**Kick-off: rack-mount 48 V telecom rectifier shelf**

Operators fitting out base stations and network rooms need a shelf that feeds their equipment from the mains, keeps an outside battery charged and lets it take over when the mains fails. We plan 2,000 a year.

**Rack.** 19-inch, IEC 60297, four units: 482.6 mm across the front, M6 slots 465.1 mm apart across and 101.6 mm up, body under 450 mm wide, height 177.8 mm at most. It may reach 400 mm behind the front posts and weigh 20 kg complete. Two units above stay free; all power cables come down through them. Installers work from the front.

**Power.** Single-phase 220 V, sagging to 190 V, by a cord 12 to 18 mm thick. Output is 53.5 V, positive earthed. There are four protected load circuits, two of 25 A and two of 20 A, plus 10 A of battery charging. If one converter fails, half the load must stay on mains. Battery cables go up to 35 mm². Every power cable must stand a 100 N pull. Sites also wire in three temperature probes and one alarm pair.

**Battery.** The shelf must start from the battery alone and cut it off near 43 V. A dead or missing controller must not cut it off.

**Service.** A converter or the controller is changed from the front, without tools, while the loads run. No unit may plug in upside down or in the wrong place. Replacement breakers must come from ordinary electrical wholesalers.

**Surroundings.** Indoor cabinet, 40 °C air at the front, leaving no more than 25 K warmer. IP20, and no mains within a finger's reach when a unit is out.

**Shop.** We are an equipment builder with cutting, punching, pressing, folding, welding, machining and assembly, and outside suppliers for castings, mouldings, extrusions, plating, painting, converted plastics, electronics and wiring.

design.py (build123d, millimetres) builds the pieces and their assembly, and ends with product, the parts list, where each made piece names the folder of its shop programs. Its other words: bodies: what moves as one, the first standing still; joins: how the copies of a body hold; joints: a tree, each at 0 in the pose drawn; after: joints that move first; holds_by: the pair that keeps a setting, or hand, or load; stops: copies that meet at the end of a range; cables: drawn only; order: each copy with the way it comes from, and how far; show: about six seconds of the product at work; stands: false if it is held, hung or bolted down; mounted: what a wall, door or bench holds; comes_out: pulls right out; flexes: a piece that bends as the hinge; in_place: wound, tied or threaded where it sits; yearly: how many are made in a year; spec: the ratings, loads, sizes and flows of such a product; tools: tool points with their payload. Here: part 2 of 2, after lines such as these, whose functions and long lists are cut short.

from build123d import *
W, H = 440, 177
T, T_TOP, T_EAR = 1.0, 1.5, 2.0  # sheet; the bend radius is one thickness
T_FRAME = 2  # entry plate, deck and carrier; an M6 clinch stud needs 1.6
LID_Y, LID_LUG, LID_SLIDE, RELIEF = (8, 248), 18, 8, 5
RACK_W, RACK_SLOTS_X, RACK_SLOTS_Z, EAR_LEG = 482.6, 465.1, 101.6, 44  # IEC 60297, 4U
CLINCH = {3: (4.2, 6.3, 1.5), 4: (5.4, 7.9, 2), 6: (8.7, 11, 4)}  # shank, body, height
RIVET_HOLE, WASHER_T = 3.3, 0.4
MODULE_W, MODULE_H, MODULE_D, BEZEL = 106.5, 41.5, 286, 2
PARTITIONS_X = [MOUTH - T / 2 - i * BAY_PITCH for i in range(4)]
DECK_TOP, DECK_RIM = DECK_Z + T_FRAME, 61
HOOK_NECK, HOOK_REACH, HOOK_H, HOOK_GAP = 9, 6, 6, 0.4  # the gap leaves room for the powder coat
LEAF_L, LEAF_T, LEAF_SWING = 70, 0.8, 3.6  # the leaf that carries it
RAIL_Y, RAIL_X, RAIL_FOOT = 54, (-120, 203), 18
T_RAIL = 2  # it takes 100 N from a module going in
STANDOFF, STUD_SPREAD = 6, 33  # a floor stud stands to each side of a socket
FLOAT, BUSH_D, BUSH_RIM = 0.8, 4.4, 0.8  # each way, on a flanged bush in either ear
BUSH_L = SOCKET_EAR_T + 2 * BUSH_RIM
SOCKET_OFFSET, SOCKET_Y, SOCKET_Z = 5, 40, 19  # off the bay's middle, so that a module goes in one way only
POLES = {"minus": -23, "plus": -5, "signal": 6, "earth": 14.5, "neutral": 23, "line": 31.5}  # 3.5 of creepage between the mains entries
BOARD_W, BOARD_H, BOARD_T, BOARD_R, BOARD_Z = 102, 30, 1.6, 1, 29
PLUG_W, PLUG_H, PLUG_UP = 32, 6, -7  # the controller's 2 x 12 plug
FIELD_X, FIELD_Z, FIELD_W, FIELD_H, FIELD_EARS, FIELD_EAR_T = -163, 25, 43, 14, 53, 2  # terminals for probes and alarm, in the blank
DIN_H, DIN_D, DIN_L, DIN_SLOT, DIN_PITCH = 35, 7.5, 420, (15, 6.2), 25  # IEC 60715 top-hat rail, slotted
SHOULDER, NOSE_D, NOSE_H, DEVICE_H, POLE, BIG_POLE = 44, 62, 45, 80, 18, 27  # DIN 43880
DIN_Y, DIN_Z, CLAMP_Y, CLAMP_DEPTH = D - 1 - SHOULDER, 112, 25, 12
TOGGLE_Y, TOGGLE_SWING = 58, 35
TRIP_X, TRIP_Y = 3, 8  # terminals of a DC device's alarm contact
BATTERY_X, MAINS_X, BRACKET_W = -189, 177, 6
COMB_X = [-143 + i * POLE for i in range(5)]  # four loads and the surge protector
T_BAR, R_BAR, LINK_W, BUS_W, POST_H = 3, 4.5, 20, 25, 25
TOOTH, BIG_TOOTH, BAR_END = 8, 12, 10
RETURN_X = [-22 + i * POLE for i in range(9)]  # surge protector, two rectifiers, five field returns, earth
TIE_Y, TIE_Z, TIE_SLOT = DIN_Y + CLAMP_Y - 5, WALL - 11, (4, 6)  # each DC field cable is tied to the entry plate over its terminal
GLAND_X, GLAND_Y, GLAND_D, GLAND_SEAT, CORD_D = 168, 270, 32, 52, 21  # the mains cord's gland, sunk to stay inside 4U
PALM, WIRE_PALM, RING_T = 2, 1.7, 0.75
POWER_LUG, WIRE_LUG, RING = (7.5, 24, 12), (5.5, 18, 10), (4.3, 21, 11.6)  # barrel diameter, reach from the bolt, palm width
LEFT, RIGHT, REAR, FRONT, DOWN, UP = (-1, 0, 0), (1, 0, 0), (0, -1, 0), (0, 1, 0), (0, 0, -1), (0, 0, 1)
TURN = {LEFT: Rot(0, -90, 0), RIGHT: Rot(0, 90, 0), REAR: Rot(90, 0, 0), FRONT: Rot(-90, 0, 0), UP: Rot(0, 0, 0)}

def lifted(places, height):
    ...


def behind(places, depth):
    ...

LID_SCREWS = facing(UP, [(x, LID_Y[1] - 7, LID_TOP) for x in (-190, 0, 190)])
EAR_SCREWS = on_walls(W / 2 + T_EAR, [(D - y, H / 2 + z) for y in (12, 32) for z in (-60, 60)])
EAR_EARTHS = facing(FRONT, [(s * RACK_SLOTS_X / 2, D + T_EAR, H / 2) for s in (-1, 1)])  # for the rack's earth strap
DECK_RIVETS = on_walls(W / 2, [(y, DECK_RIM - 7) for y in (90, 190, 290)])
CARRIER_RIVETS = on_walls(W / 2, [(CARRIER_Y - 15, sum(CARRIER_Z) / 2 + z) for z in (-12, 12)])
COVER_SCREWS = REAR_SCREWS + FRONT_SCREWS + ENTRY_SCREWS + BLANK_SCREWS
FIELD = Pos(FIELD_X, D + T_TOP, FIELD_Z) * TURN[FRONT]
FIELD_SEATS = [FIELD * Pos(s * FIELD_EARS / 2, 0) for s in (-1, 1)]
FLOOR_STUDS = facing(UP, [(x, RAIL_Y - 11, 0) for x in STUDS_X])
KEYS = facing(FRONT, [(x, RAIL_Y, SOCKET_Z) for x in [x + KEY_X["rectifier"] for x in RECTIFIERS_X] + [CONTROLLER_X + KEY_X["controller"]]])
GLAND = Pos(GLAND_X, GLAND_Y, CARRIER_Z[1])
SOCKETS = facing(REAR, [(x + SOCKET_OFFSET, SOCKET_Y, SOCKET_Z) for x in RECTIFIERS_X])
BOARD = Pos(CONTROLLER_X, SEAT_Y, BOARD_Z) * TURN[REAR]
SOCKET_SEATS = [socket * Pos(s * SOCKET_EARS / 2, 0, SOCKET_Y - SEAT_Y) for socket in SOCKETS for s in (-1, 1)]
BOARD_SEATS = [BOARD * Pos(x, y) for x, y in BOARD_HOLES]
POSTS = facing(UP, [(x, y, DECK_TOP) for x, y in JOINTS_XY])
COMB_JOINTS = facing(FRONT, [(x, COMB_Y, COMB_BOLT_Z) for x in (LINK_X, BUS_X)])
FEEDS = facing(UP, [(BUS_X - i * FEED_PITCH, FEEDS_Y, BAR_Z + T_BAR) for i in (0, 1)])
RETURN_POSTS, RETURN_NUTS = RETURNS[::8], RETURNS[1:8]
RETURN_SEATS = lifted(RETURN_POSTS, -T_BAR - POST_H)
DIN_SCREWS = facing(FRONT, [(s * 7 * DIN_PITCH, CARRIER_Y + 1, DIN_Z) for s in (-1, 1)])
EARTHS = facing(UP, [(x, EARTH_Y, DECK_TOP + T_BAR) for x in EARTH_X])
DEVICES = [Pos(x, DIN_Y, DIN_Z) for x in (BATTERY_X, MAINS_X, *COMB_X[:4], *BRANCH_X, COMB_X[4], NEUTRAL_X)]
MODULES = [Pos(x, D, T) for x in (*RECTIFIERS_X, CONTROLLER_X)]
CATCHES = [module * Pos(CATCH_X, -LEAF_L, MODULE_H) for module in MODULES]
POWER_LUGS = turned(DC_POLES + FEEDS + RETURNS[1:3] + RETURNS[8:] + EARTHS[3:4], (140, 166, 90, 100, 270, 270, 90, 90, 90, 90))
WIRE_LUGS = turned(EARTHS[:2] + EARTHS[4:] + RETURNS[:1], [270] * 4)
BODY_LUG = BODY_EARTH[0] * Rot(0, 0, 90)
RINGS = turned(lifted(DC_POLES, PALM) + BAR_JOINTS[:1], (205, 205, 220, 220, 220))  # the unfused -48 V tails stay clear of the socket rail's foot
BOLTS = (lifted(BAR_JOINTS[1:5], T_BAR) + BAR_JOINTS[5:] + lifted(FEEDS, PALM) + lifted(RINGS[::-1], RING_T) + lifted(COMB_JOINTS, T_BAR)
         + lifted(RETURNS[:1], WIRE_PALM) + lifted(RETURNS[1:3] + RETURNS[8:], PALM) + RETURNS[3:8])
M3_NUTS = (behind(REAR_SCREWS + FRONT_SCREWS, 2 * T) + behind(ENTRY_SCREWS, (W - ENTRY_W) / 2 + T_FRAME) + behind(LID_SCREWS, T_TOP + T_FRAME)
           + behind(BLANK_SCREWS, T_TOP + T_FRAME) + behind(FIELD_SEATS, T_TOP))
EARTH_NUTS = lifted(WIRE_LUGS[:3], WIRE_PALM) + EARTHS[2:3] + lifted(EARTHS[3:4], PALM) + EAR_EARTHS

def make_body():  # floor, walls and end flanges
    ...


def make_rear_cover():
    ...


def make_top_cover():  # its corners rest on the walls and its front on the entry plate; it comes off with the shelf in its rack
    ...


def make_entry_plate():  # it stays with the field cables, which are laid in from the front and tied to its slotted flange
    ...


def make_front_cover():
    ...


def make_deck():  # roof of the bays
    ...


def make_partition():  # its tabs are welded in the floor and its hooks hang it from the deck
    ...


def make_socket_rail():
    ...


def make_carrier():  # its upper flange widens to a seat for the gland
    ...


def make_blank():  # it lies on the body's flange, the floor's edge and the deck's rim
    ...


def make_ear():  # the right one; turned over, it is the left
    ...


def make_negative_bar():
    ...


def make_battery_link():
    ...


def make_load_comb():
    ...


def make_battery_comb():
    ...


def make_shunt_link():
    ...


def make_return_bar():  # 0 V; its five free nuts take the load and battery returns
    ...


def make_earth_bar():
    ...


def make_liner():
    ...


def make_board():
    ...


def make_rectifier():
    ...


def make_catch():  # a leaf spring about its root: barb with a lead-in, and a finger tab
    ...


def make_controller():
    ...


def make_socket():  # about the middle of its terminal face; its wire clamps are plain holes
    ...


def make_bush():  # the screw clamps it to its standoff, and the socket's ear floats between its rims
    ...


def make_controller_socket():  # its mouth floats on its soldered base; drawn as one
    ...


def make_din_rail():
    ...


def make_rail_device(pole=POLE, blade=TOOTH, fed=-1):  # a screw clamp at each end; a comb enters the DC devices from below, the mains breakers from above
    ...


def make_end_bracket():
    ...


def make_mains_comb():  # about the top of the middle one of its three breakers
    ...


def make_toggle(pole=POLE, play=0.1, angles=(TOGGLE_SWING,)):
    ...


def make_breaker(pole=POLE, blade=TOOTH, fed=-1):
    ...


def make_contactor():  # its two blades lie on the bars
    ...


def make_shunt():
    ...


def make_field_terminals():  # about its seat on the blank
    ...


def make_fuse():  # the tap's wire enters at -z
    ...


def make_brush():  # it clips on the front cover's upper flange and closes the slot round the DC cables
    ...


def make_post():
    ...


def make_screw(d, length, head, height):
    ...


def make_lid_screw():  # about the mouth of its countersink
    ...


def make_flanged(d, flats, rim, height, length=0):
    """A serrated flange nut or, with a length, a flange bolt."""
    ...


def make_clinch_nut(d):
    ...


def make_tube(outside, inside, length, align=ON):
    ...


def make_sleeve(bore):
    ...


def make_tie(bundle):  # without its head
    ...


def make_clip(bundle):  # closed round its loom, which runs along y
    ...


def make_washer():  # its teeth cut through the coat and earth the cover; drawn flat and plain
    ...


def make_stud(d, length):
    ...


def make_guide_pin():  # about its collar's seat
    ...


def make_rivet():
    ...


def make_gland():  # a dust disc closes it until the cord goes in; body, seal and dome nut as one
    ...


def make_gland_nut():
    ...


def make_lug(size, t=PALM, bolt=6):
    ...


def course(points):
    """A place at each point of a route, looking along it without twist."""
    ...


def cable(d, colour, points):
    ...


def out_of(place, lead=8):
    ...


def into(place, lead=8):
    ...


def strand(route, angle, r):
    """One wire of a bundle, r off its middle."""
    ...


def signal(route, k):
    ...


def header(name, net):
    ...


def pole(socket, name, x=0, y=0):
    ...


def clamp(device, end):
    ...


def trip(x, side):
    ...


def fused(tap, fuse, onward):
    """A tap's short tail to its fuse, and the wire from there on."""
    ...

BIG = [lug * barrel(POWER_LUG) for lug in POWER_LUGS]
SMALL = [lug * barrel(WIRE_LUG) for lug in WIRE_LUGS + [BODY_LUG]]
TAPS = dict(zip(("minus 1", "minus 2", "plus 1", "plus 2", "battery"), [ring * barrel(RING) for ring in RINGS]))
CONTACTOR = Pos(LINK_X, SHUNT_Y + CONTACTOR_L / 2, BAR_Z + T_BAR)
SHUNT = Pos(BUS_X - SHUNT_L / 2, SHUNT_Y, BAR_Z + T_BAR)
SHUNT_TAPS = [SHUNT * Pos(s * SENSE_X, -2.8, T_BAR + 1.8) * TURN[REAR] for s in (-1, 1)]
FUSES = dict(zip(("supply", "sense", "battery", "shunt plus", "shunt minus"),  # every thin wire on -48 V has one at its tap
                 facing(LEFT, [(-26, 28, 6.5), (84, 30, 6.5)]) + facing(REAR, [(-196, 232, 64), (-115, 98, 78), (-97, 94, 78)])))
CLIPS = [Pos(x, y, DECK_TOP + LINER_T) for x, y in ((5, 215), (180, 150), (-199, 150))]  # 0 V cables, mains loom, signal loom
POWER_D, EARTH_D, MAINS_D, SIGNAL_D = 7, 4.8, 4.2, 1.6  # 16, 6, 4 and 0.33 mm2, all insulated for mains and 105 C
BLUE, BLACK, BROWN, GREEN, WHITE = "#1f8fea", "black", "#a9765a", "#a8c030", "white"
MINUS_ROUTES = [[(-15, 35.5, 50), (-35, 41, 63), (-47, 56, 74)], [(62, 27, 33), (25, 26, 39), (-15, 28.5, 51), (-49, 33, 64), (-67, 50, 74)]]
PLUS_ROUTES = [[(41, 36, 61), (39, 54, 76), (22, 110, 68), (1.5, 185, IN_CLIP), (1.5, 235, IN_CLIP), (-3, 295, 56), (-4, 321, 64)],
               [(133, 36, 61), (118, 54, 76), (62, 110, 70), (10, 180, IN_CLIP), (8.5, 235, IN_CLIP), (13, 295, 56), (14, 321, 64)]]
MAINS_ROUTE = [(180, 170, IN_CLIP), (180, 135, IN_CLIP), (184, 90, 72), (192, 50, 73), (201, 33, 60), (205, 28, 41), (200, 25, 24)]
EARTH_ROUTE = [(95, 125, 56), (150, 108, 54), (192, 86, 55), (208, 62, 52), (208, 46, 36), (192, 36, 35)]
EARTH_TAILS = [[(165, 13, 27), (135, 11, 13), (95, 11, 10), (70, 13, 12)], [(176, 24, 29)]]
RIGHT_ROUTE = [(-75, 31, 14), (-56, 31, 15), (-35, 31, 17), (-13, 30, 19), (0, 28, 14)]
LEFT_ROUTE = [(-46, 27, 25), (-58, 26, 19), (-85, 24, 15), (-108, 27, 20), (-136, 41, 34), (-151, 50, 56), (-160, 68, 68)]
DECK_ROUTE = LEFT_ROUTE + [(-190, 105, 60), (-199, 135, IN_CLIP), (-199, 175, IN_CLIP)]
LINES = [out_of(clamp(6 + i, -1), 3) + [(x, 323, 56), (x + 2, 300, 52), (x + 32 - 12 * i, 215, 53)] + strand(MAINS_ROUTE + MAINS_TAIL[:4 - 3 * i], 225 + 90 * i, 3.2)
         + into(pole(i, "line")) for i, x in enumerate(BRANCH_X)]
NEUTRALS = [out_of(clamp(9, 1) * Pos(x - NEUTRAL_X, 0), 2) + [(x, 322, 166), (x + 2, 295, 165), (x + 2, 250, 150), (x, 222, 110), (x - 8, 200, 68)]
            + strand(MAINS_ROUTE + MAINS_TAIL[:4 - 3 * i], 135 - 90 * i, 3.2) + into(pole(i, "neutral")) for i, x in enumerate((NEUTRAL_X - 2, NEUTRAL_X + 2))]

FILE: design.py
THIN = [  # rectifier 1 and the battery feed the board; the bus is measured at rectifier 2
    out_of(header("supply", "RTN"), 12) + [(-108, 33, 26), (-98, 33, 13)] + signal(RIGHT_ROUTE, 0) + [(14, 29, 5)] + into(TAPS["plus 1"], 3),
    *fused(out_of(TAPS["minus 1"], 3), "supply", [(-75, 34, 9), (-100, 36, 15), (-105, 35, 27)] + into(header("supply", "NEG"), 10)),
    *fused(out_of(TAPS["battery"], 3), "battery", signal(DECK_ROUTE, 4)[:2:-1] + into(header("supply", "BATTERY"), 14)),
    out_of(header("sense", "SENSE_P"), 12) + [(-92, 31, 22)] + signal(RIGHT_ROUTE, 2) + [(35, 22, 8), (70, 20, 4), (116, 26, 3)] + into(TAPS["plus 2"], 3),
    *fused(out_of(TAPS["minus 2"], 3), "sense", [(35, 25, 9)] + signal(RIGHT_ROUTE, 3)[::-1] + [(-90, 32, 23)] + into(header("sense", "SENSE_N"), 12)),
    *fused(out_of(SHUNT_TAPS[0], 3), "shunt plus", [(-130, 62, 73)] + signal(LEFT_ROUTE, 2)[-2::-1] + into(header("shunt", "SHUNT_P"), 12)),
    *fused(out_of(SHUNT_TAPS[1], 3) + [(-85, 122, 79)], "shunt minus", [(-125, 58, 72)] + signal(LEFT_ROUTE, 3)[-2::-1] + into(header("shunt", "SHUNT_N"), 12)),
    # alarm contacts: the battery breaker's alone, those of the loads and the surge protector in series
    *[out_of(header("trips", net), 12) + signal(DECK_ROUTE, k) + [(-204 + k, 235, 53), *way] + into(trip(x, side), 6) for k, net, x, side, way in (
        (5, "BAT_TRIP", BATTERY_X, -1, []), (6, "BAT_COM", BATTERY_X, 1, []), (7, "LOAD_TRIP", COMB_X[0], -1, [(-178, 298, 55)]),
        (8, "LOAD_COM", COMB_X[4], 1, [(-176, 295, 53), (-90, 300, 58)]))],
    *[out_of(trip(a, 1), 4) + [((a + b) / 2, DIN_Y + TRIP_Y, 63)] + into(trip(b, -1), 4) for a, b in zip(COMB_X, COMB_X[1:])]]

cables = [cable(POWER_D, GREEN, out_of(BIG[8]) + [(122, 321, 62), (122, 295, 53)] + into(BIG[9], 30)),  # 0 V to earth
          cable(EARTH_D, GREEN, out_of(SMALL[2]) + [(148, 128, 64), (172, 128, 92), (200, 138, 108), (213, 128, 110)] + into(SMALL[4])),  # the body's earth
          cable(EARTH_D, BLACK, out_of(clamp(8, 1), 2) + [(-62, 330, 167), (-38, 330, 164)] + into(SMALL[3], 12)),  # surge protector to 0 V
          cable(5, BLACK, out_of(header("field", "T2"), 14) + [(-88, 16, 32), (-125, 17, 16), (-155, 45, 7), *[(FIELD_X, y, 4) for y in (100, 230, 270, 290)]]
                + into(FIELD * Rot(180, 0, 0) * Pos(0, 0, 12)))]  # eight cores, through the spare bay
for i in (0, 1):  # each socket's power wires, and both wires of the CAN and coil pairs
    cables += [
        cable(POWER_D, BLUE, out_of(BIG[i], 14) + MINUS_ROUTES[i] + into(BIG[4 + i])),
        cable(POWER_D, BLACK, out_of(BIG[2 + i]) + PLUS_ROUTES[i] + into(BIG[6 + i])),
        cable(MAINS_D, BROWN, LINES[i]),
        cable(MAINS_D, BLUE, NEUTRALS[i]),
        cable(EARTH_D, GREEN, out_of(SMALL[i]) + strand(EARTH_ROUTE, 180 * i, EARTH_D / 2) + EARTH_TAILS[i] + into(pole(i, "earth"), 6)),
    ]
    THIN += [
        out_of(header("can", ("CAN_H", "CAN_L")[i]), 12) + [(-85 + 2 * i, 30, 22)] + signal(RIGHT_ROUTE, 5 + i) + [(32, 24, 12 + 2 * i)] + into(pole(0, "signal", 0, 4 * i - 2), 11),
        out_of(pole(0, "signal", 2.5, 4 * i - 2), 14) + [(x, 7, 6 + 2 * i) for x in (66, 105, 145)] + into(pole(1, "signal", 0, 4 * i - 2), 12),
        out_of(header("coil", ("RTN", "COIL")[i]), 12) + signal(LEFT_ROUTE, i) + into(CONTACTOR * Pos(6 * i - 3, -25, 21) * TURN[REAR], 30)]
cables += [cable(SIGNAL_D, WHITE, points) for points in THIN]
MARKERS = BIG[:2] + [course([BIG[2 + i].position] + PLUS_ROUTES[i])[1] for i in (0, 1)]
MAINS_MARKERS = [course(LINES[0])[-4] * Pos(0, 0, -10), course(NEUTRALS[0])[-4] * Pos(0, 0, 10)]
TIES = [course(LEFT_ROUTE)[3], course(LEFT_ROUTE)[5], course(RIGHT_ROUTE)[1], course(RIGHT_ROUTE)[3]]
POWER_TIE = Plane((-15, 32, 50.5), z_dir=(-9, 1, 4)).location

if __name__ == "__main__":
    partition, ear, socket, rectifier, catch = make_partition(), make_ear(), make_socket(), make_rectifier(), make_catch()
    breaker, mains_breaker, toggle, post, rivet = make_breaker(), make_breaker(fed=1), make_toggle(), make_post(), make_rivet()
    screw, long_screw, ear_screw, din_screw = make_screw(3, 6, 5.6, 2.4), make_screw(3, 10, 5.6, 2.4), make_screw(4, 6, 7.6, 2.2), make_screw(6, 10, 10.5, 3.3)
    clinch3, clinch4, clinch6 = make_clinch_nut(3), make_clinch_nut(4), make_clinch_nut(6)
    stud4, stud6, earth_stud, standoff = make_stud(4, 10), make_stud(6, 10), make_stud(6, 16), make_tube(CLINCH[3][0], 3, STANDOFF)
    nut4, nut6, bolt = make_flanged(4, 7, 10, 4.6), make_flanged(6, 10, 14.2, 6), make_flanged(6, 10, 14.2, 6.6, 12)
    power_lug, wire_lug, ring = make_lug(POWER_LUG), make_lug(WIRE_LUG, WIRE_PALM), make_lug(RING, RING_T)
    marker, mains_marker = make_sleeve(POWER_LUG[0]), make_sleeve(MAINS_D + 0.2)
    washer, tie, lid_screw, key, bush, fuse = make_washer(), make_tie(6.2), make_lid_screw(), make_guide_pin(), make_bush(), make_fuse()
    assembly = Compound(children=[
        Location() * make_body(),  # Body-1
        Location() * make_rear_cover(),  # Rear cover-1
        Location() * make_top_cover(),  # Top cover-1
        Location() * make_entry_plate(),  # Entry plate-1
        Location() * make_front_cover(),  # Front cover-1
        Location() * make_deck(),  # Deck-1
        Location() * make_socket_rail(),  # Socket rail-1
        Location() * make_carrier(),  # Carrier-1
        Location() * make_blank(),  # Blank-1
        *[place * ear for place in (Location((0, 0, H), (0, 180, 0)), Location())],  # Ear
        *[Pos(x, 0, 0) * partition for x in PARTITIONS_X],  # Partition
        Location() * make_negative_bar(),  # Negative bar-1
        Location() * make_battery_link(),  # Battery link-1
        Location() * make_load_comb(),  # Load comb-1
        Location() * make_battery_comb(),  # Battery comb-1
        Location() * make_shunt_link(),  # Shunt link-1
        Location() * make_return_bar(),  # Return bar-1
        Location() * make_earth_bar(),  # Earth bar-1
        Pos(0, 0, DECK_TOP) * make_liner(),  # Liner-1
        BOARD * make_board(),  # Interface board-1
        BOARD * Pos(0, PLUG_UP) * make_controller_socket(),  # Controller socket-1
        *[place * socket for place in SOCKETS],  # Rectifier socket
        *[place * bush for place in SOCKET_SEATS],  # Float bush
        *[place * rectifier for place in MODULES[:2]],  # Rectifier
        *[place * catch for place in CATCHES[:2]],  # Rectifier catch
        MODULES[2] * make_controller(),  # Controller-1
        CATCHES[2] * catch,  # Controller catch-1
        Pos(0, DIN_Y, DIN_Z) * make_din_rail(),  # DIN rail-1
        DEVICES[0] * make_breaker(BIG_POLE, BIG_TOOTH),  # Battery breaker-1
        DEVICES[0] * make_toggle(BIG_POLE),  # Battery toggle-1
        DEVICES[1] * mains_breaker,  # Mains breaker-1
        DEVICES[1] * toggle,  # Mains toggle-1
        *[place * breaker for place in DEVICES[2:4]],  # Heavy load breaker
        *[place * toggle for place in DEVICES[2:4]],  # Heavy load toggle
        *[place * breaker for place in DEVICES[4:6]],  # Light load breaker
        *[place * toggle for place in DEVICES[4:6]],  # Light load toggle
        *[place * mains_breaker for place in DEVICES[6:8]],  # Branch breaker
        *[place * toggle for place in DEVICES[6:8]],  # Branch toggle
        DEVICES[8] * make_rail_device(),  # Surge protector-1
        DEVICES[9] * make_rail_device(fed=0),  # Neutral terminal-1
        DEVICES[9] * Pos((POLE + BRACKET_W) / 2, 0) * make_end_bracket(),  # End bracket-1
        clamp(7, 1) * make_mains_comb(),  # Mains comb-1
        CONTACTOR * make_contactor(),  # Contactor-1
        SHUNT * make_shunt(),  # Shunt-1
        *[place * fuse for place in FUSES.values()],  # Fuse
        FIELD * make_field_terminals(),  # Field terminal block-1
        *[place * post for place in POSTS + RETURN_SEATS],  # Insulator
        GLAND * make_gland(),  # Cable gland-1
        behind([GLAND], T_FRAME)[0] * make_gland_nut(),  # Gland locknut-1

        Location() * make_brush(),  # Brush strip-1
        *[place * washer for place in COVER_SCREWS],  # Toothed washer
        *[place * screw for place in lifted(COVER_SCREWS, WASHER_T) + lifted(BOARD_SEATS, BOARD_T) + lifted(FIELD_SEATS, FIELD_EAR_T)],  # Screw
        *[place * lid_screw for place in LID_SCREWS],  # Top screw
        *[place * long_screw for place in lifted(SOCKET_SEATS, BUSH_L)],  # Socket screw
        *[place * ear_screw for place in EAR_SCREWS],  # Ear screw
        *[place * din_screw for place in DIN_SCREWS],  # Rail screw
        *[place * clinch3 for place in M3_NUTS],  # Clinch nut
        *[place * clinch4 for place in behind(EAR_SCREWS, T_EAR + T)],  # Ear nut
        *[place * clinch6 for place in behind(COMB_JOINTS + FEEDS + RETURN_NUTS, T_BAR) + behind(DIN_SCREWS, 1 + T_FRAME)],  # Bar nut
        *[place * standoff for place in lifted(SOCKET_SEATS + BOARD_SEATS, -STANDOFF)],  # Standoff
        *[place * clinch4 for place in behind(KEYS, T_RAIL)],  # Pin nut
        *[place * key for place in KEYS],  # Guide pin
        *[place * rivet for place in DECK_RIVETS + CARRIER_RIVETS],  # Rivet
        *[place * stud4 for place in FLOOR_STUDS],  # Floor stud
        *[place * nut4 for place in lifted(FLOOR_STUDS, T + T_RAIL)],  # Floor nut
        *[place * stud6 for place in lifted(POSTS, -T_FRAME) + lifted(RETURN_SEATS, -1 - T_FRAME)],  # Stud
        *[place * earth_stud for place in lifted(EARTHS, -T_BAR - T_FRAME) + lifted(EAR_EARTHS, -T_EAR)],  # Earth stud
        *[place * nut6 for place in EARTH_NUTS],  # Flange nut
        BODY_LUG * Pos(0, 0, -T) * make_stud(5, 12),  # Body earth stud-1
        BODY_LUG * make_lug(WIRE_LUG, WIRE_PALM, 5),  # Body earth lug-1
        BODY_LUG * Pos(0, 0, WIRE_PALM) * make_flanged(5, 8, 11.8, 5),  # Body earth nut-1
        *[place * bolt for place in BOLTS],  # Bolt
        *[place * power_lug for place in POWER_LUGS],  # Power lug
        *[place * wire_lug for place in WIRE_LUGS],  # Wire lug
        *[place * ring for place in RINGS],  # Ring terminal
        *[place * marker for place in MARKERS],  # Marker sleeve
        *[place * mains_marker for place in MAINS_MARKERS],  # Mains marker sleeve
        *[place * tie for place in TIES],  # Cable tie
        course(MAINS_ROUTE)[5] * make_tie(10.5),  # Mains cable tie-1
        POWER_TIE * make_tie(2 * POWER_D),  # Power cable tie-1
        CLIPS[0] * make_clip(2 * POWER_D),  # Power cable clip-1
        CLIPS[1] * make_clip(10.5),  # Mains cable clip-1
        CLIPS[2] * make_clip(6.2),  # Signal cable clip-1
    ])


def copies(name, first, last=None):
    return [f"{name}-{i}" for i in range(first, (last or first) + 1)]


def put(names, way, travel=30):
    return {"put": names, "from": way, "travel": travel}


def both_sides(name, first, last, inside=False):
    names = copies(name, first, last)
    ways = (RIGHT, LEFT) if inside else (LEFT, RIGHT)
    return [put(names[:len(names) // 2], ways[0]), put(names[len(names) // 2:], ways[1])]


def made(name, material, finish):
    return {name: {"folder": name.lower().replace(" ", "_"), "material": material, "finish": finish}}


def unit(name, material, finish, grams, *threads, **words):
    listed = [{"male": male, "d": d, "pitch": {3: 0.5, 4: 0.7, 5: 0.8, 6: 1, GLAND_D: 1.5}[d], "from": [x, 0, z0], "to": [x, 0, z1]} for male, d, x, z0, z1 in threads]
    return {"bought": name, "material": material, "finish": finish, "grams": grams, **({"threads": listed} if listed else {}), **words}


POWDER, STEEL, GALVANISED = "#3c435c paint", "steel DC01", "galvanised steel DX51D"
RECTIFIER = "hot-swap rectifier module 220 V AC to 53.5 V DC 3000 W, with its own fuses, catch and fan 40 x 28 12 V 10 W 28 CFM 600 Pa"
CONTROLLER = "plug-in power system controller 48 V 8 W, with display, LAN, USB, CAN, isolated measuring, probe and trip inputs, alarm relay and catch"
SOCKET = f"card-edge power connector on floating bushes, float {FLOAT}, 250 V 25 A AC and 75 A DC, M6 terminals"
CORD_GLAND = "nylon cable gland M32 x 1.5 with locknut and dust disc, for an 11 to 21 mm cord"
BREAKERS = {"Battery": ("125 A 80 V DC, alarm contact", 160), "Mains": ("63 A 230 V AC", 110), "Branch": ("25 A 230 V AC", 100),
            "Heavy load": ("32 A 80 V DC, alarm contact", 110), "Light load": ("25 A 80 V DC, alarm contact", 110)}
SWITCHED = [("Battery", 1), ("Mains", 1)] + [(kind, n) for kind in ("Heavy load", "Light load", "Branch") for n in (1, 2)]
ON_RAIL = [f"{kind} breaker-{n}" for kind, n in SWITCHED] + ["Surge protector-1", "Neutral terminal-1", "End bracket-1"]
TOGGLES = [f"{kind} toggle-{n}" for kind, n in SWITCHED]
SWITCHES = [f"{kind.lower()} switch {n}" for kind, n in SWITCHED]
PLUG_INS = ["Rectifier-1", "Rectifier-2", "Controller-1"]
LEAVES = ["Rectifier catch-1", "Rectifier catch-2", "Controller catch-1"]
LOOM_CLIPS = ["Power cable clip-1", "Mains cable clip-1", "Signal cable clip-1"]
PRESSED = {"Body-1": copies("Clinch nut", 1, 13) + copies("Ear nut", 1, 8) + copies("Floor stud", 1, 5) + ["Body earth stud-1"],
           "Entry plate-1": copies("Clinch nut", 14, 20), "Blank-1": copies("Clinch nut", 23, 24),
           "Socket rail-1": copies("Standoff", 1, 8) + copies("Pin nut", 1, 3), "Ear-1": ["Earth stud-6"], "Ear-2": ["Earth stud-7"],
           "Deck-1": copies("Clinch nut", 21, 22) + copies("Stud", 1, 6) + copies("Earth stud", 1, 5), "Carrier-1": copies("Stud", 7, 8) + copies("Bar nut", 12, 13),
           "Battery link-1": ["Bar nut-1"], "Negative bar-1": copies("Bar nut", 2, 4), "Return bar-1": copies("Bar nut", 5, 11)}

product = {
    "name": "4U rack-mount -48 V telecom rectifier shelf",
    "yearly": 2000,
    "pieces": {
        **made("Body", STEEL, POWDER), **made("Partition", STEEL, POWDER), **made("Rear cover", STEEL, POWDER), **made("Top cover", STEEL, POWDER),
        **made("Entry plate", STEEL, POWDER), **made("Front cover", STEEL, POWDER), **made("Blank", STEEL, POWDER), **made("Ear", STEEL, POWDER),
        **made("Deck", GALVANISED, "zinc steel"), **made("Carrier", GALVANISED, "zinc steel"), **made("Socket rail", STEEL, "#7d6a50 zinc steel"),
        **made("Negative bar", "copper", "tin"), **made("Battery link", "copper", "tin"), **made("Shunt link", "copper", "tin"),
        **made("Return bar", "copper", "tin"), **made("Earth bar", "copper", "tin"), **made("Interface board", "FR4", "#1d6b45 plastic"),
        **made("Load comb", "copper", "tin"), **made("Battery comb", "copper", "tin"), **made("Liner", "PC V0", "black plastic"),
        # a unit's material is that of its case
        "Rectifier": unit(RECTIFIER, "steel", "#2a2c33 paint", 2000),
        "Rectifier catch": unit(RECTIFIER, "spring steel", "stainless steel", 7, flexible=True),  # a part of its module, which has one fan
        "Controller": unit(CONTROLLER, "steel", "#2a2c33 paint", 800),
        "Controller catch": unit(CONTROLLER, "spring steel", "stainless steel", 7, flexible=True),
        "Rectifier socket": unit(SOCKET, "PBT-GF30 V0", "black plastic", 60, *[(False, 6, POLES[name], 0, -10) for name in ("minus", "plus")]),
        "Float bush": unit(SOCKET, "steel", "zinc steel", 0.7),
        "Controller socket": unit(f"floating blind-mate board connector 2 x 12, 2.54 mm, 3 A, float {FLOAT}", "PBT-GF30 V0", "black plastic", 6),
        "DIN rail": unit("top-hat rail 35 x 7.5 x 420, IEC 60715, slotted 15 x 6.2 at 25", "steel", "zinc steel", 136),
        **{f"{kind} {part}": unit(f"circuit breaker, 1 pole, {rating}, with rail clip and screw clamps", "PA6 V0", finish, grams)
           for kind, (rating, mass) in BREAKERS.items() for part, finish, grams in (("breaker", "light grey plastic", mass), ("toggle", "blue plastic", 2))},
        "Surge protector": unit("DC surge protector 75 V 10/20 kA, plug-in cartridge, alarm contact, with rail clip and screw clamps", "PA6 V0", "light grey plastic", 100),
        "Neutral terminal": unit("feed-through terminal block 25 mm2 100 A, with rail clip and screw clamps", "PA6 V0", "blue plastic", 60),
        "End bracket": unit("end bracket for a 35 mm top-hat rail, 6 wide, with spring rail clip", "PA6 V0", "light grey plastic", 6),
        "Mains comb": unit("insulated pin busbar, 1 phase, 3 pins at 18 mm, 16 mm2, 80 A, 500 V", "PC-ABS V0", "light grey plastic", 14),
        "Field terminal block": unit("panel feed-through terminal block, 8 poles, 5.08 mm, 1.5 mm2, screw flange", "PA6 V0", "green plastic", 20),
        "Fuse": unit("in-line fuse holder with ceramic fuse 5 x 20, T 1 A, breaking 1500 A at 300 V DC", "PA6 V0", "black plastic", 5),
        "Contactor": unit("DC contactor 150 A, normally closed, coil 48 V 6 W, busbar mounting", "PBT-GF30 V0", "black plastic", 450),
        "Shunt": unit("manganin shunt 150 A 25 mV", "copper", "copper", 50),
        "Insulator": unit("busbar standoff insulator M6 x 25, 660 V", "bakelite", "#8c1c18 plastic", 18, (False, 6, 0, 0, 10), (False, 6, 0, POST_H, POST_H - 10)),
        "Cable gland": unit(CORD_GLAND, "pa6", "black plastic", 32, (True, GLAND_D, 0, 0, -9)),
        "Gland locknut": unit(CORD_GLAND, "pa6", "black plastic", 5.5, (False, GLAND_D, 0, 0, 7)),
        "Brush strip": unit("clip-on cable entry brush strip, 14 mm bristles, for 1 mm sheet, 329 long", "PA6 V0", "black plastic", 10, flexible=True),
        "Screw": {"bought": "ISO7045 M3x6"}, "Socket screw": {"bought": "ISO7045 M3x10"}, "Rail screw": {"bought": "ISO7380 M6x10", "finish": "zinc steel"},
        # teeth under these heads cut through the coat and earth the top cover and the ears; drawn plain
        "Top screw": unit("countersunk screw M3 x 6, cross recess, serrated under the head, zinc plated", "steel", "zinc steel", 0.4, (True, 3, 0, -1.4, -5.75)),
        "Ear screw": unit("button head socket screw M4 x 6, serrated under the head, zinc plated", "steel", "zinc steel", 1, (True, 4, 0, 0, -6)),
        "Guide pin": unit("connector guide pin 5 x 23, hexagon collar, M4 tail", "stainless steel", "stainless steel", 4.8, (True, 4, 0, 0, -5)),
        "Clinch nut": {"bought": "CLINCH M3"}, "Ear nut": {"bought": "CLINCH M4"}, "Pin nut": {"bought": "CLINCH M4"}, "Bar nut": {"bought": "CLINCH M6"},
        "Standoff": {"bought": "STANDOFF M3x6"}, "Floor stud": {"bought": "STUD M4x10"}, "Stud": {"bought": "STUD M6x10"}, "Earth stud": {"bought": "STUD M6x16"},
        "Body earth stud": {"bought": "STUD M5x12"},
        "Body earth nut": unit("serrated flange nut M5, class 8, zinc plated, DIN 6923", "steel", "zinc steel", 2, (False, 5, 0, 0, 5)),
        "Body earth lug": unit("tubular crimp cable lug for 6 mm2, M5 palm", "copper, tinned", "tin", 2.1),
        "Toothed washer": unit("toothed lock washer for M3, DIN 6798 A, 3.2 x 6 x 0.4", "spring steel", "zinc steel", 0.05),
        "Rivet": unit("steel blind rivet 3.2 x 8, dome, zinc steel, grip 3 to 5", "mild steel", "zinc steel", 0.6, set=True),
        "Floor nut": unit("serrated flange nut M4, class 8, zinc plated", "steel", "zinc steel", 1.5, (False, 4, 0, 0, 4.6)),
        "Flange nut": unit("serrated flange nut M6, class 8, zinc plated, DIN 6923", "steel", "zinc steel", 3.8, (False, 6, 0, 0, 6)),
        "Bolt": unit("hex flange bolt M6 x 12, class 8.8, zinc plated, DIN 6921", "steel", "zinc steel", 7.5, (True, 6, 0, -2, -12)),
        "Power lug": unit("tubular crimp cable lug for 16 mm2, M6 palm", "copper, tinned", "tin", 4.9),
        "Wire lug": unit("tubular crimp cable lug for 6 mm2, M6 palm", "copper, tinned", "tin", 2.1),
        "Ring terminal": unit("insulated crimp ring lug for 0.25 to 1.5 mm2, M6 palm", "copper, tinned", "red plastic", 0.9),
        "Marker sleeve": unit("heat-shrink cable marker sleeve 7.5 x 18", "PVC", "white plastic", 0.3, flexible=True),
        "Mains marker sleeve": unit("heat-shrink cable marker sleeve 4.4 x 18", "PVC", "white plastic", 0.2, flexible=True),
        "Cable tie": unit("cable tie 3.6 x 140, nylon, 180 N", "pa66", "white plastic", 0.3, flexible=True),
        "Mains cable tie": unit("cable tie 3.6 x 200, nylon, 180 N", "pa66", "white plastic", 0.4, flexible=True),
        "Power cable tie": unit("cable tie 3.6 x 200, nylon, 180 N", "pa66", "white plastic", 0.4, flexible=True),
        **{f"{kind} cable clip": unit(f"self-adhesive cable clip, nylon, for a {size} mm bundle", "pa66", "black plastic", 1.2, flexible=True)
           for kind, size in (("Power", 14), ("Mains", 10), ("Signal", 6))},
    },
    "bodies": {
        "frame": ["Body-1"],
        **{f"module {n}": [copy] for n, copy in enumerate(PLUG_INS, 1)},
        **{f"catch {n}": [copy] for n, copy in enumerate(LEAVES, 1)},
        **{name: [copy] for name, copy in zip(SWITCHES, TOGGLES)},
    },
    "joins": [
        *[[copy, sheet, "press"] for sheet, names in PRESSED.items() for copy in names],
        *[[copy, "Body-1", "weld"] for copy in copies("Partition", 1, 4)],  # TIG, at the tabs from below, dressed flush
        *[[copy, "DIN rail-1", "clamp"] for copy in ON_RAIL],
        *[[ON_RAIL[i], "Load comb-1", "clamp"] for i in (2, 3, 4, 5, 8)],
        *[[ON_RAIL[i], "Mains comb-1", "clamp"] for i in (1, 6, 7)],
        ["Battery breaker-1", "Battery comb-1", "clamp"],
        ["Brush strip-1", "Front cover-1", "clamp"],
        *[[copy, "Liner-1", "glue"] for copy in LOOM_CLIPS],
        ["Controller socket-1", "Interface board-1", "solder"],
        ["Liner-1", "Deck-1", "glue"],  # self-adhesive
    ],
    "joints": [
        *[{"name": f"module {n}", "type": "slide", "on": "frame", "moves": f"module {n}", "at": tuple(place.position), "axis": FRONT,
           "range": [0, MODULE_D + 14], "comes_out": True, "after": {f"catch {n}": LEAF_SWING}} for n, place in enumerate(MODULES, 1)],
        *[{"name": f"catch {n}", "type": "hinge", "on": f"module {n}", "moves": f"catch {n}", "at": tuple(place.position), "axis": LEFT,
           "range": [0, LEAF_SWING], "flexes": LEAVES[n - 1]} for n, place in enumerate(CATCHES, 1)],  # the leaf bends along its length
        *[{"name": name, "type": "hinge", "on": "frame", "moves": name, "at": tuple((place * Pos(0, TOGGLE_Y)).position), "axis": LEFT,
           "range": [0, 2 * TOGGLE_SWING], "holds_by": [copy, housing]} for name, copy, housing, place in zip(SWITCHES, TOGGLES, ON_RAIL, DEVICES)],
    ],
    "stops": [
        *[{"joint": f"module {n}", "at": 0, "between": [copy, "Deck-1"]} for n, copy in enumerate(PLUG_INS, 1)],
        *[{"joint": name, "at": at, "between": [copy, housing]} for name, copy, housing in zip(SWITCHES, TOGGLES, ON_RAIL) for at in (0, 2 * TOGGLE_SWING)],
    ],
    "cables": cables,
    "order": [
        {"put": ["Body-1"]}, put(copies("Partition", 1, 4), UP, 180),
        put(copies("Clinch nut", 1, 9), FRONT, 10), put(copies("Clinch nut", 10, 13), REAR, 10),
        put(copies("Ear nut", 1, 4), RIGHT, 5), put(copies("Ear nut", 5, 8), LEFT, 5), put(copies("Floor stud", 1, 5), DOWN),
        {"group": "socket rail", "steps": [{"put": ["Socket rail-1"]}, put(copies("Standoff", 1, 8), FRONT), put(copies("Pin nut", 1, 3), REAR), put(copies("Guide pin", 1, 3), FRONT)]},
        put(["@socket rail"], UP, 180), put(copies("Floor nut", 1, 5), UP),
        *[{"put": [f"Rectifier socket-{n}", *copies("Float bush", 2 * n - 1, 2 * n)], "path": [(0, -14, 0), (0, 0, 170)]} for n in (1, 2)],
        put(copies("Socket screw", 1, 4), REAR),
        {"group": "board", "steps": [{"put": ["Interface board-1"]}, put(["Controller socket-1"], FRONT)]},
        {"put": ["@board"], "path": [(0, -14, 0), (0, 0, 170)]}, put(copies("Screw", 20, 23), REAR),
        {"group": "deck", "steps": [{"put": ["Deck-1"]}, put(copies("Clinch nut", 21, 22), REAR, 10), put(copies("Stud", 1, 6) + copies("Earth stud", 1, 5), DOWN)]},
        {"put": ["@deck"], "path": [(0, -HOOK_REACH, 0), (0, 0, HOOK_H + 3), (0, -45, 0), (0, 0, 140)]}, *both_sides("Rivet", 1, 6),
        put(["Body earth stud-1"], RIGHT), put(["Liner-1"], UP, 140), put(copies("Insulator", 1, 6) + ["Earth bar-1"] + LOOM_CLIPS, UP, 140),
        {"group": "negative bar", "steps": [{"put": ["Negative bar-1"]}, put(["Bar nut-2"], REAR), put(copies("Bar nut", 3, 4), DOWN)]},
        {"group": "battery link", "steps": [{"put": ["Battery link-1"]}, put(["Bar nut-1"], REAR)]},
        put(["@negative bar"], UP, 120), put(["@battery link"], UP, 120), put(["Shunt link-1"], UP, 120), put(["Contactor-1", "Shunt-1"], UP, 120),
        put(copies("Power lug", 5, 6) + ["Power lug-10", "Ring terminal-5"] + copies("Wire lug", 1, 3), UP, 140), put(copies("Bolt", 1, 8) + copies("Flange nut", 1, 5), UP),
        put(["Body earth lug-1"], LEFT), put(["Body earth nut-1"], LEFT),
        {"group": "return bar", "steps": [{"put": ["Return bar-1"]}, put(copies("Bar nut", 5, 11), REAR)]},
        {"group": "breaker row", "steps": [
            {"put": ["Carrier-1"]}, put(copies("Stud", 7, 8) + copies("Bar nut", 12, 13), REAR), put(["Cable gland-1"], UP), put(["Gland locknut-1"], DOWN, 20),
            put(["DIN rail-1"], FRONT), put(copies("Rail screw", 1, 2) + copies("Insulator", 7, 8), FRONT), put(["@return bar"], FRONT),
            put(copies("Power lug", 7, 9) + ["Wire lug-4"], FRONT), put(copies("Bolt", 15, 23), FRONT),
            *[put([ON_RAIL[i], *TOGGLES[i:i + 1]], way, DIN_L / 2) for way, row in ((LEFT, (8, 5, 4, 3, 2, 0)), (RIGHT, (6, 7, 1, 9, 10))) for i in row],
            put(["Load comb-1", "Battery comb-1"], DOWN, 60), put(["Mains comb-1"], UP)]},
        put(["@breaker row"], UP, 120), *both_sides("Rivet", 7, 10), put(copies("Bolt", 13, 14), FRONT),
        put(copies("Power lug", 1, 4), REAR), put(copies("Ring terminal", 1, 4), REAR), {"put": copies("Bolt", 9, 12), "path": [(0, -19, 0), (0, 0, 170)]},
        # lugs and fuse holders are crimped and sleeves threaded on the bench, and go in with their cables
        {"put": copies("Fuse", 1, 2), "path": [(0, -10, 0), (0, 0, 175)]}, put(copies("Fuse", 3, 5), UP, 120),
        {"put": copies("Marker sleeve", 1, 4) + copies("Mains marker sleeve", 1, 2), "in_place": "threaded"},
        {"put": copies("Cable tie", 1, 4) + ["Mains cable tie-1", "Power cable tie-1"], "in_place": "tied"},
        {"group": "entry", "steps": [{"put": ["Entry plate-1"]}, *both_sides("Clinch nut", 14, 17, inside=True), put(copies("Clinch nut", 18, 20), DOWN)]},
        put(["@entry"], UP), *both_sides("Toothed washer", 14, 17), *both_sides("Screw", 14, 17),
        put(["Rear cover-1"], REAR), put(copies("Toothed washer", 1, 9), REAR), put(copies("Screw", 1, 9), REAR),
        {"put": ["Top cover-1"], "path": [(0, LID_SLIDE, 0), (0, 0, 30)]}, put(copies("Top screw", 1, 3), UP),

        {"group": "front", "steps": [{"put": ["Front cover-1"]}, put(["Brush strip-1"], REAR)]},
        {"group": "blank", "steps": [{"put": ["Blank-1"]}, put(copies("Clinch nut", 23, 24), REAR), put(["Field terminal block-1"], FRONT), put(copies("Screw", 24, 25), FRONT)]},
        put(["@front"], FRONT, 45), put(["@blank"], FRONT, 45), *[put(copies(name, 10, 13) + copies(name, 18, 19), FRONT) for name in ("Toothed washer", "Screw")],
        *[{"group": f"ear {n}", "steps": [{"put": [f"Ear-{n}"]}, put([f"Earth stud-{5 + n}"], REAR), put([f"Flange nut-{5 + n}"], FRONT)]} for n in (1, 2)],
        put(["@ear 1"], LEFT), put(["@ear 2"], RIGHT), *both_sides("Ear screw", 1, 8),
        *[put([copy, leaf], FRONT, MODULE_D + 24) for copy, leaf in zip(PLUG_INS, LEAVES)],
    ],
    "show": [
        {"move": {"catch 2": LEAF_SWING}, "seconds": 0.4}, {"move": {"module 2": 270}, "seconds": 1.6},
        {"move": {"module 2": 0}, "seconds": 1.6}, {"move": {"catch 2": 0}, "seconds": 0.3},
        {"move": {name: 2 * TOGGLE_SWING for name in SWITCHES}, "seconds": 0.8}, {"move": {name: 0 for name in SWITCHES}, "seconds": 0.8},
        {"light": True, "seconds": 0.8},
    ],
    "stands": False, "mounted": ["Ear-1", "Ear-2"],  # the field cables, battery and rack screws are the installer's
    "spec": {
        "mates": [["Ear-1", "rack 19 4U"]],
        "swap": {"pull": FRONT, "grip": "Rectifier-1", "release": "catch 1", "tools": False},
        "air": {"in": FRONT, "watts": 280, "rise": 18},
        "amps": {"Negative bar-1": 125, "Return bar-1": 125, "Battery link-1": 125, "Shunt link-1": 125, "Load comb-1": 114, "Battery comb-1": 125},
        "live": {"Negative bar-1": 58, "Battery link-1": 58, "Shunt link-1": 58, "Load comb-1": 58, "Battery comb-1": 58},
        "loads": [{"on": "Rectifier socket-1", "newtons": 100, "way": REAR, "at": (SOCKETS[0].position.X, RAIL_Y, SOCKET_Z)},  # a module going in
                  {"on": "Cable gland-1", "newtons": 100, "way": UP},  # a pull on the mains cord
                  {"on": "Entry plate-1", "newtons": 100, "way": UP, "at": (RETURN_X[3], TIE_Y, TIE_Z)}],  # and on a DC cable
        "volts": 220, "watts": 6000, "ip": 20, "grams": 17000, "size": [RACK_W, None, H],  # volts in, watts out
    },
}
